We sell portable band saws to pipe fitters and electricians, who cut pipe, conduit, threaded rod and thin profiles on site.
We need a replacement band saw blade for these saws: an endless toothed band.

1. Fit the saw. The loop is 1140 mm long at the middle of its thickness, within 3 mm. The rollers need a band 12.4 mm from tooth points to back edge and 0.5 mm thick, within 0.02 mm.
2. Run on two rubber-tyred wheels of 150 to 180 mm diameter. The tyres can reach to 1.6 mm from the tooth points, and the band must lie flat on them.
3. Pass the guides, which twist the band by 45 degrees in 80 mm. A roller behind the back edge takes the feed force.
4. Carry 600 N of tension in each run, 60 N of feed and 120 N of cutting pull without stretching for good.
5. Cut walls of 3 to 6 mm in mild steel and non-ferrous metal, without stripping teeth or clogging.
6. Cut a slot no wider than 0.9 mm, to spare the battery. The band must still run free in the slot when 0.2 mm has worn off the points.
7. Cut dry at up to 80 m/min, because oil makes the tyres slip. The teeth must stay hard in that heat.
8. Wear out before it breaks. A band that cracks with good teeth left is a complaint.
9. Stay free of rust in its pack in an unheated store.
10. We expect to sell 300,000 a year.
11. The maker is a stamping shop. Its largest press gives 315 t, and it can bend metal only after all heat treatment is done.

---

**What the saw does to the band**

1. **Count the bends first.** At 80 m/min the 1140 mm loop goes round 70 times a minute. With two wheels, each point bends 140 times a minute. The band needs a tough back as well as hard teeth.

2. **Take the smallest wheel as the main load case.** The saw fixes the thickness at 0.5 mm. Round a 150 mm wheel, the bending stress is 210,000 × 0.25 / 75.25 = 698 N/mm². The cutting pull raises the tight run to about 600 + 60 = 660 N. On the 5.9 mm² left above a gullet, that is 112 N/mm². The plain band therefore bears about 810 N/mm².

**Hard points on a band that bends**

3. **Use two steels.** Three other bands lose:
   - A carbon steel band with hardened teeth softens at the points when it cuts steel dry.
   - A band wholly of hardened high-speed steel keeps its edge, but is too brittle to bend 140 times a minute with a notch at every tooth.
   - Separate brazed tips would mean about 242 million tips a year.

   The choice is bimetal coil: an edge of high-speed steel HS1-5-1-8 welded to a back of D6A spring steel. The parts list takes one grade for a piece, so it names the coil by M2, the nearest to the edge steel. The back is supplied at about 46 HRC, where it yields at about 1300 N/mm². The points are hardened to about 65 HRC.

4. **Cut the gullets through the seam.** The seam lies 0.4 mm from the points and the gullets are 0.58 mm deep. Each tooth has its own hard tip, and every gullet root lies 0.18 mm inside the spring steel. A gullet less than 0.4 mm deep would leave a continuous hard strip, with its notches in the brittle steel.

**Teeth for a 3 mm wall**

5. **Use 18 teeth an inch.** The pitch is 1140 / 808 = 1.41 mm, so a 3 mm wall always has at least two teeth in it.
   - At 14 an inch the pitch is 1.81 mm. The wall sometimes holds one tooth, which then takes the whole 120 N.
   - At 24 an inch the same profile scales to a gullet 0.44 mm deep. That passes the seam by only 0.04 mm.

6. **Keep the tooth thick.** The rake is 0 degrees and the back slopes at 33 degrees, which leaves a wedge of 57 degrees. With two teeth sharing the pull, each bears 60 N. The tip is 0.68 mm long at the seam, so bending there is 60 × 0.4 / (0.5 × 0.68² / 6) = about 620 N/mm².

7. **Round the gullet at 0.4 mm.** Run to a sharp corner, the same two flanks would meet 0.92 mm above the points. The radius shortens the tooth and gives the chip a curved wall to curl against. At about 4000 N/mm² of cutting resistance, 120 N lifts 0.03 mm² of chip. Shared by four teeth over a 6 mm wall, that is 0.045 mm³ in a gullet that holds 0.26 mm³.

**A slot wider than the band**

8. **Lean the teeth in waves.** Three teeth lean out, one stands straight, three lean in and one stands straight. The largest lean is 0.15 mm a side, so the slot is 0.5 + 2 × 0.15 = 0.80 mm wide. The usual alternative bends each tooth at its own root. Over a height of 0.58 mm, that takes about 14 degrees, right beside a hardened tip. The wave runs out over 1.5 mm and needs only 5.7 degrees. This matters because the shop must bend after hardening.

9. **Stop the wave short of the tyres.** It ends 1.5 mm from the points, and the tyres can reach to 1.6 mm. As drawn, the band is flat wherever it touches rubber.

10. **Make the count a multiple of eight.** 808 teeth give 101 whole waves, so the pattern closes without a break.

**Closing the loop**

11. **Put one butt weld at the bottom of a gullet.** There the section is spring steel alone, so the weld joins no high-speed steel, as long as its upset leaves the gullet open. The gullet is next to a straight tooth, where the set moves the band by only about 0.02 mm. The weld is ground flush, because it passes between rollers and over tyres.

12. **Round the back corners by 0.15 mm.** They run on the thrust roller, and sharp corners would cut into it. A flat 0.2 mm wide remains between them.

**Making**

- **Coil:** bought 13 mm wide and 0.5 mm thick, hardened and tempered straight. Its rolled faces are the finished sides. It is the only metal bought, and there are no fasteners.
- **Teeth:** punched, then shaved by 0.05 mm to square the edges. This suits the volume and the shop, and asks for one profile straight through the thickness. The die is estimated to need about 240 t in tempered strip, within the 315 t press.
- **Tips:** hardened by induction, which heats the edge and spares most of the back. The gullet roots are only 0.18 mm from the seam, so a trial must show that they keep their temper.
- **Set:** pressed in last, as a short pattern that repeats round the loop.
- **Surface:** bare steel with a film of oil, to be wiped off before the band is fitted, because oil makes the tyres slip.

**Order of work**

1. Punch and shave the teeth in the straight coil, and part it at the bottom of a gullet.
2. Spring the strip into a loop and butt weld it with the back edge in line.
3. Temper the joint to about 42 HRC and grind off the flash.
4. Harden and temper the tips.
5. Oil the band and set the teeth.
6. Check length, set and joint, then pack.

**Check against the brief**

1. *Fit:* drawn to size at 12.4 × 0.5 mm. The coil must be ordered within 0.02 mm in thickness. That the width keeps to 0.02 mm after punching and setting isn't shown, and must be measured on a trial lot. The length is to be tested at the joint. The weld's upset is estimated at about one pitch, 1.4 mm, and has no allowance. That is within the 3 mm tolerance, but it would close the gullet at the weld, so a trial must settle how much extra length to leave there.
2. *Wheels and tyres:* to be tested. By its sizes the band is flat 0.1 mm before the closest tyre, but a trial lot must show that the pressed wave runs out that sharply.
3. *Guides:* to be tested. The twist alone gives a shear of 80,000 × 0.5 × 0.785 / 80 = 393 N/mm². With tension and feed, the combined stress is estimated at 870 N/mm².
4. *Loads:* to be tested. The plain band bears 810 N/mm² against a yield of 1300. At the most offset gullet roots, the set moves the steel 0.09 mm further from the middle, and the sum can reach 210,000 × 0.34 / 75.25 + 112 = about 1060 N/mm². A notch factor above 1.2 would bring local yielding, and gullets this deep and tightly rounded can be expected to exceed it. The factor must be worked out before release; if it confirms this, the set must shrink and the back be ordered harder, until the sum with the notch stays below yield. A larger gullet radius helps little, as beyond about 0.49 mm it would use up the tooth's straight face.
5. *Walls of 3 to 6 mm:* two teeth at least, met. Stripping and clogging are to be tested; the sums leave room for both.
6. *Slot:* 0.80 mm as drawn. With the coil at 0.52 mm, the limit of 0.9 mm allows a set of 0.19 mm a side at most, which the pressed wave has yet to prove. After 0.2 mm of wear it is 0.76 mm, which leaves 0.13 mm a side.
7. *Dry cutting:* the edge steel suits it; edge life is to be tested.
8. *Wear before breakage:* to be tested. The gullet roots and the weld are the places to watch. Their fatigue life at 140 bends a minute, notch included, has to be calculated first and compared with the edge life.
9. *Rust:* to be tested with the oil film in its pack.
10. *300,000 a year:* the punched coil route is chosen for it; the line's rate is to be tested.
11. *Shop limits:* met on the estimated press load, with setting as the last step. Setting hardened teeth is the price of that order, and a trial lot must show that no tip cracks.

design.py (build123d, millimetres) builds the pieces and their assembly, and ends with product, the parts list, where each made piece names the folder of its shop programs. Its other words: order: each copy with the way it comes from, and how far; part_of: the larger machine; yearly: how many are made in a year; spec: the ratings, loads, sizes and flows of such a product.

FILE: design.py
from math import pi, radians, tan

from build123d import *


# Band 13 (trade size 44-7/8 x 1/2 x 0.020 in): fits the wheels and guide rollers of a portable band saw
LENGTH = 1140
WIDTH = 12.4
THICKNESS = 0.5  # as the strip is rolled
BACK_RADIUS = 0.15  # corners that run on the thrust roller

# Teeth: 18 an inch, with no rake; they cut anticlockwise as seen from the back edge
TEETH = 808
CLEARANCE_ANGLE = 33
GULLET_RADIUS = 0.4
# The gullets, 0.58 deep, pass through the strip's seam: separate high-speed steel tips stand on spring steel roots.
TIP_HEIGHT = 0.4  # from the points to the seam

# Wavy set: three teeth lean out, one stands straight, three lean in, one stands straight; each is as thick as the band
WAVE_TEETH = 8
SET = 0.15  # a side, so that the cut is wider than the band
SET_HEIGHT = 1.5  # from the points to where the waves run out, short of the saw's tyres

RADIUS = LENGTH / (2 * pi)  # the free loop, at the middle of its thickness
PITCH = LENGTH / TEETH
WAVES = TEETH // WAVE_TEETH
WAVE_ANGLE = 360 / WAVES
KERF = THICKNESS + 2 * SET
# A tooth's back rises over the pitch just outside the loop, so its point is sharp right across.
TOOTH_RISE = 2 * pi * (RADIUS + THICKNESS) / TEETH * tan(radians(CLEARANCE_ANGLE))


def wave_section(lean):
    """One wave of the band in plan: both sides bow out by lean, then in."""
    with BuildSketch() as section:
        with BuildLine():
            inner, outer = [[Vector(RADIUS + side * THICKNESS / 2 + bow, 0).rotate(Axis.Z, k * WAVE_ANGLE / 4)
                             for k, bow in enumerate((0, lean, 0, -lean, 0))] for side in (-1, 1)]
            for points in inner[:3], inner[2:], outer[:3], outer[2:]:
                ThreePointArc(*points)
            Line(inner[0], outer[0])
            Line(inner[-1], outer[-1])
        make_face()
    return section.sketch


def make_blade(lean=SET):
    """The endless bimetal band; with no lean, as it is before its teeth are set."""
    # The one butt weld lies in the gullet at +x, wholly in spring steel, and is dressed flush
    with BuildPart() as gullet:
        with BuildSketch(Plane.YZ) as gap:
            Polygon((0, TOOTH_RISE), (0, -TOOTH_RISE / 2), (1.5 * PITCH, -TOOTH_RISE / 2), align=None)
            fillet(gap.vertices().sort_by(Axis.Y)[-1], GULLET_RADIUS)
        extrude(amount=THICKNESS, both=True)
    with BuildPart() as wave:
        loft([wave_section(lean), Pos(Z=SET_HEIGHT) * wave_section(0)], ruled=True)
        with PolarLocations(RADIUS, WAVE_TEETH, angular_range=WAVE_ANGLE):
            add(gullet.part, mode=Mode.SUBTRACT)
        with BuildSketch(Plane.XZ) as back:
            with Locations((RADIUS, SET_HEIGHT)):
                Rectangle(THICKNESS, WIDTH - SET_HEIGHT, align=(Align.CENTER, Align.MIN))
            fillet(back.vertices().group_by(Axis.Y)[-1], BACK_RADIUS)
        revolve(axis=Axis.Z, revolution_arc=WAVE_ANGLE)
    with BuildPart() as blade:
        with PolarLocations(0, WAVES, start_angle=-360 * GULLET_RADIUS / LENGTH):
            add(wave.part)
    return blade.part


if __name__ == "__main__":
    assembly = Compound(children=[
        Location((0, 0, 0)) * make_blade(),  # Blade-1
    ])

product = {
    "name": "Bimetal band saw blade",
    "yearly": 300000,
    "part_of": "portable band saw",
    "pieces": {"Blade": {"folder": "blade", "material": "high-speed steel M2", "finish": "steel"}},
    "order": [{"put": ["Blade-1"]}],
    "spec": {
        "size": [2 * RADIUS + KERF, 2 * RADIUS + KERF, WIDTH],
        "grams": 54,
        # 13 is the nominal class of this 12.4 band
        "mates": [["Blade-1", "band 13"]],
        # Estimated loads; they act on the straight run between the saw's guides, not on the free loop
        "loads": [
            {"on": "Blade-1", "newtons": 600, "way": [1, 0, 0], "at": [0, -RADIUS, WIDTH / 2]},  # band tension
            {"on": "Blade-1", "newtons": 60, "way": [0, 0, 1], "at": [0, -RADIUS, 0]},  # feed
            {"on": "Blade-1", "newtons": 120, "way": [-1, 0, 0], "at": [0, -RADIUS, 0]},  # cutting pull
        ],
    },
}
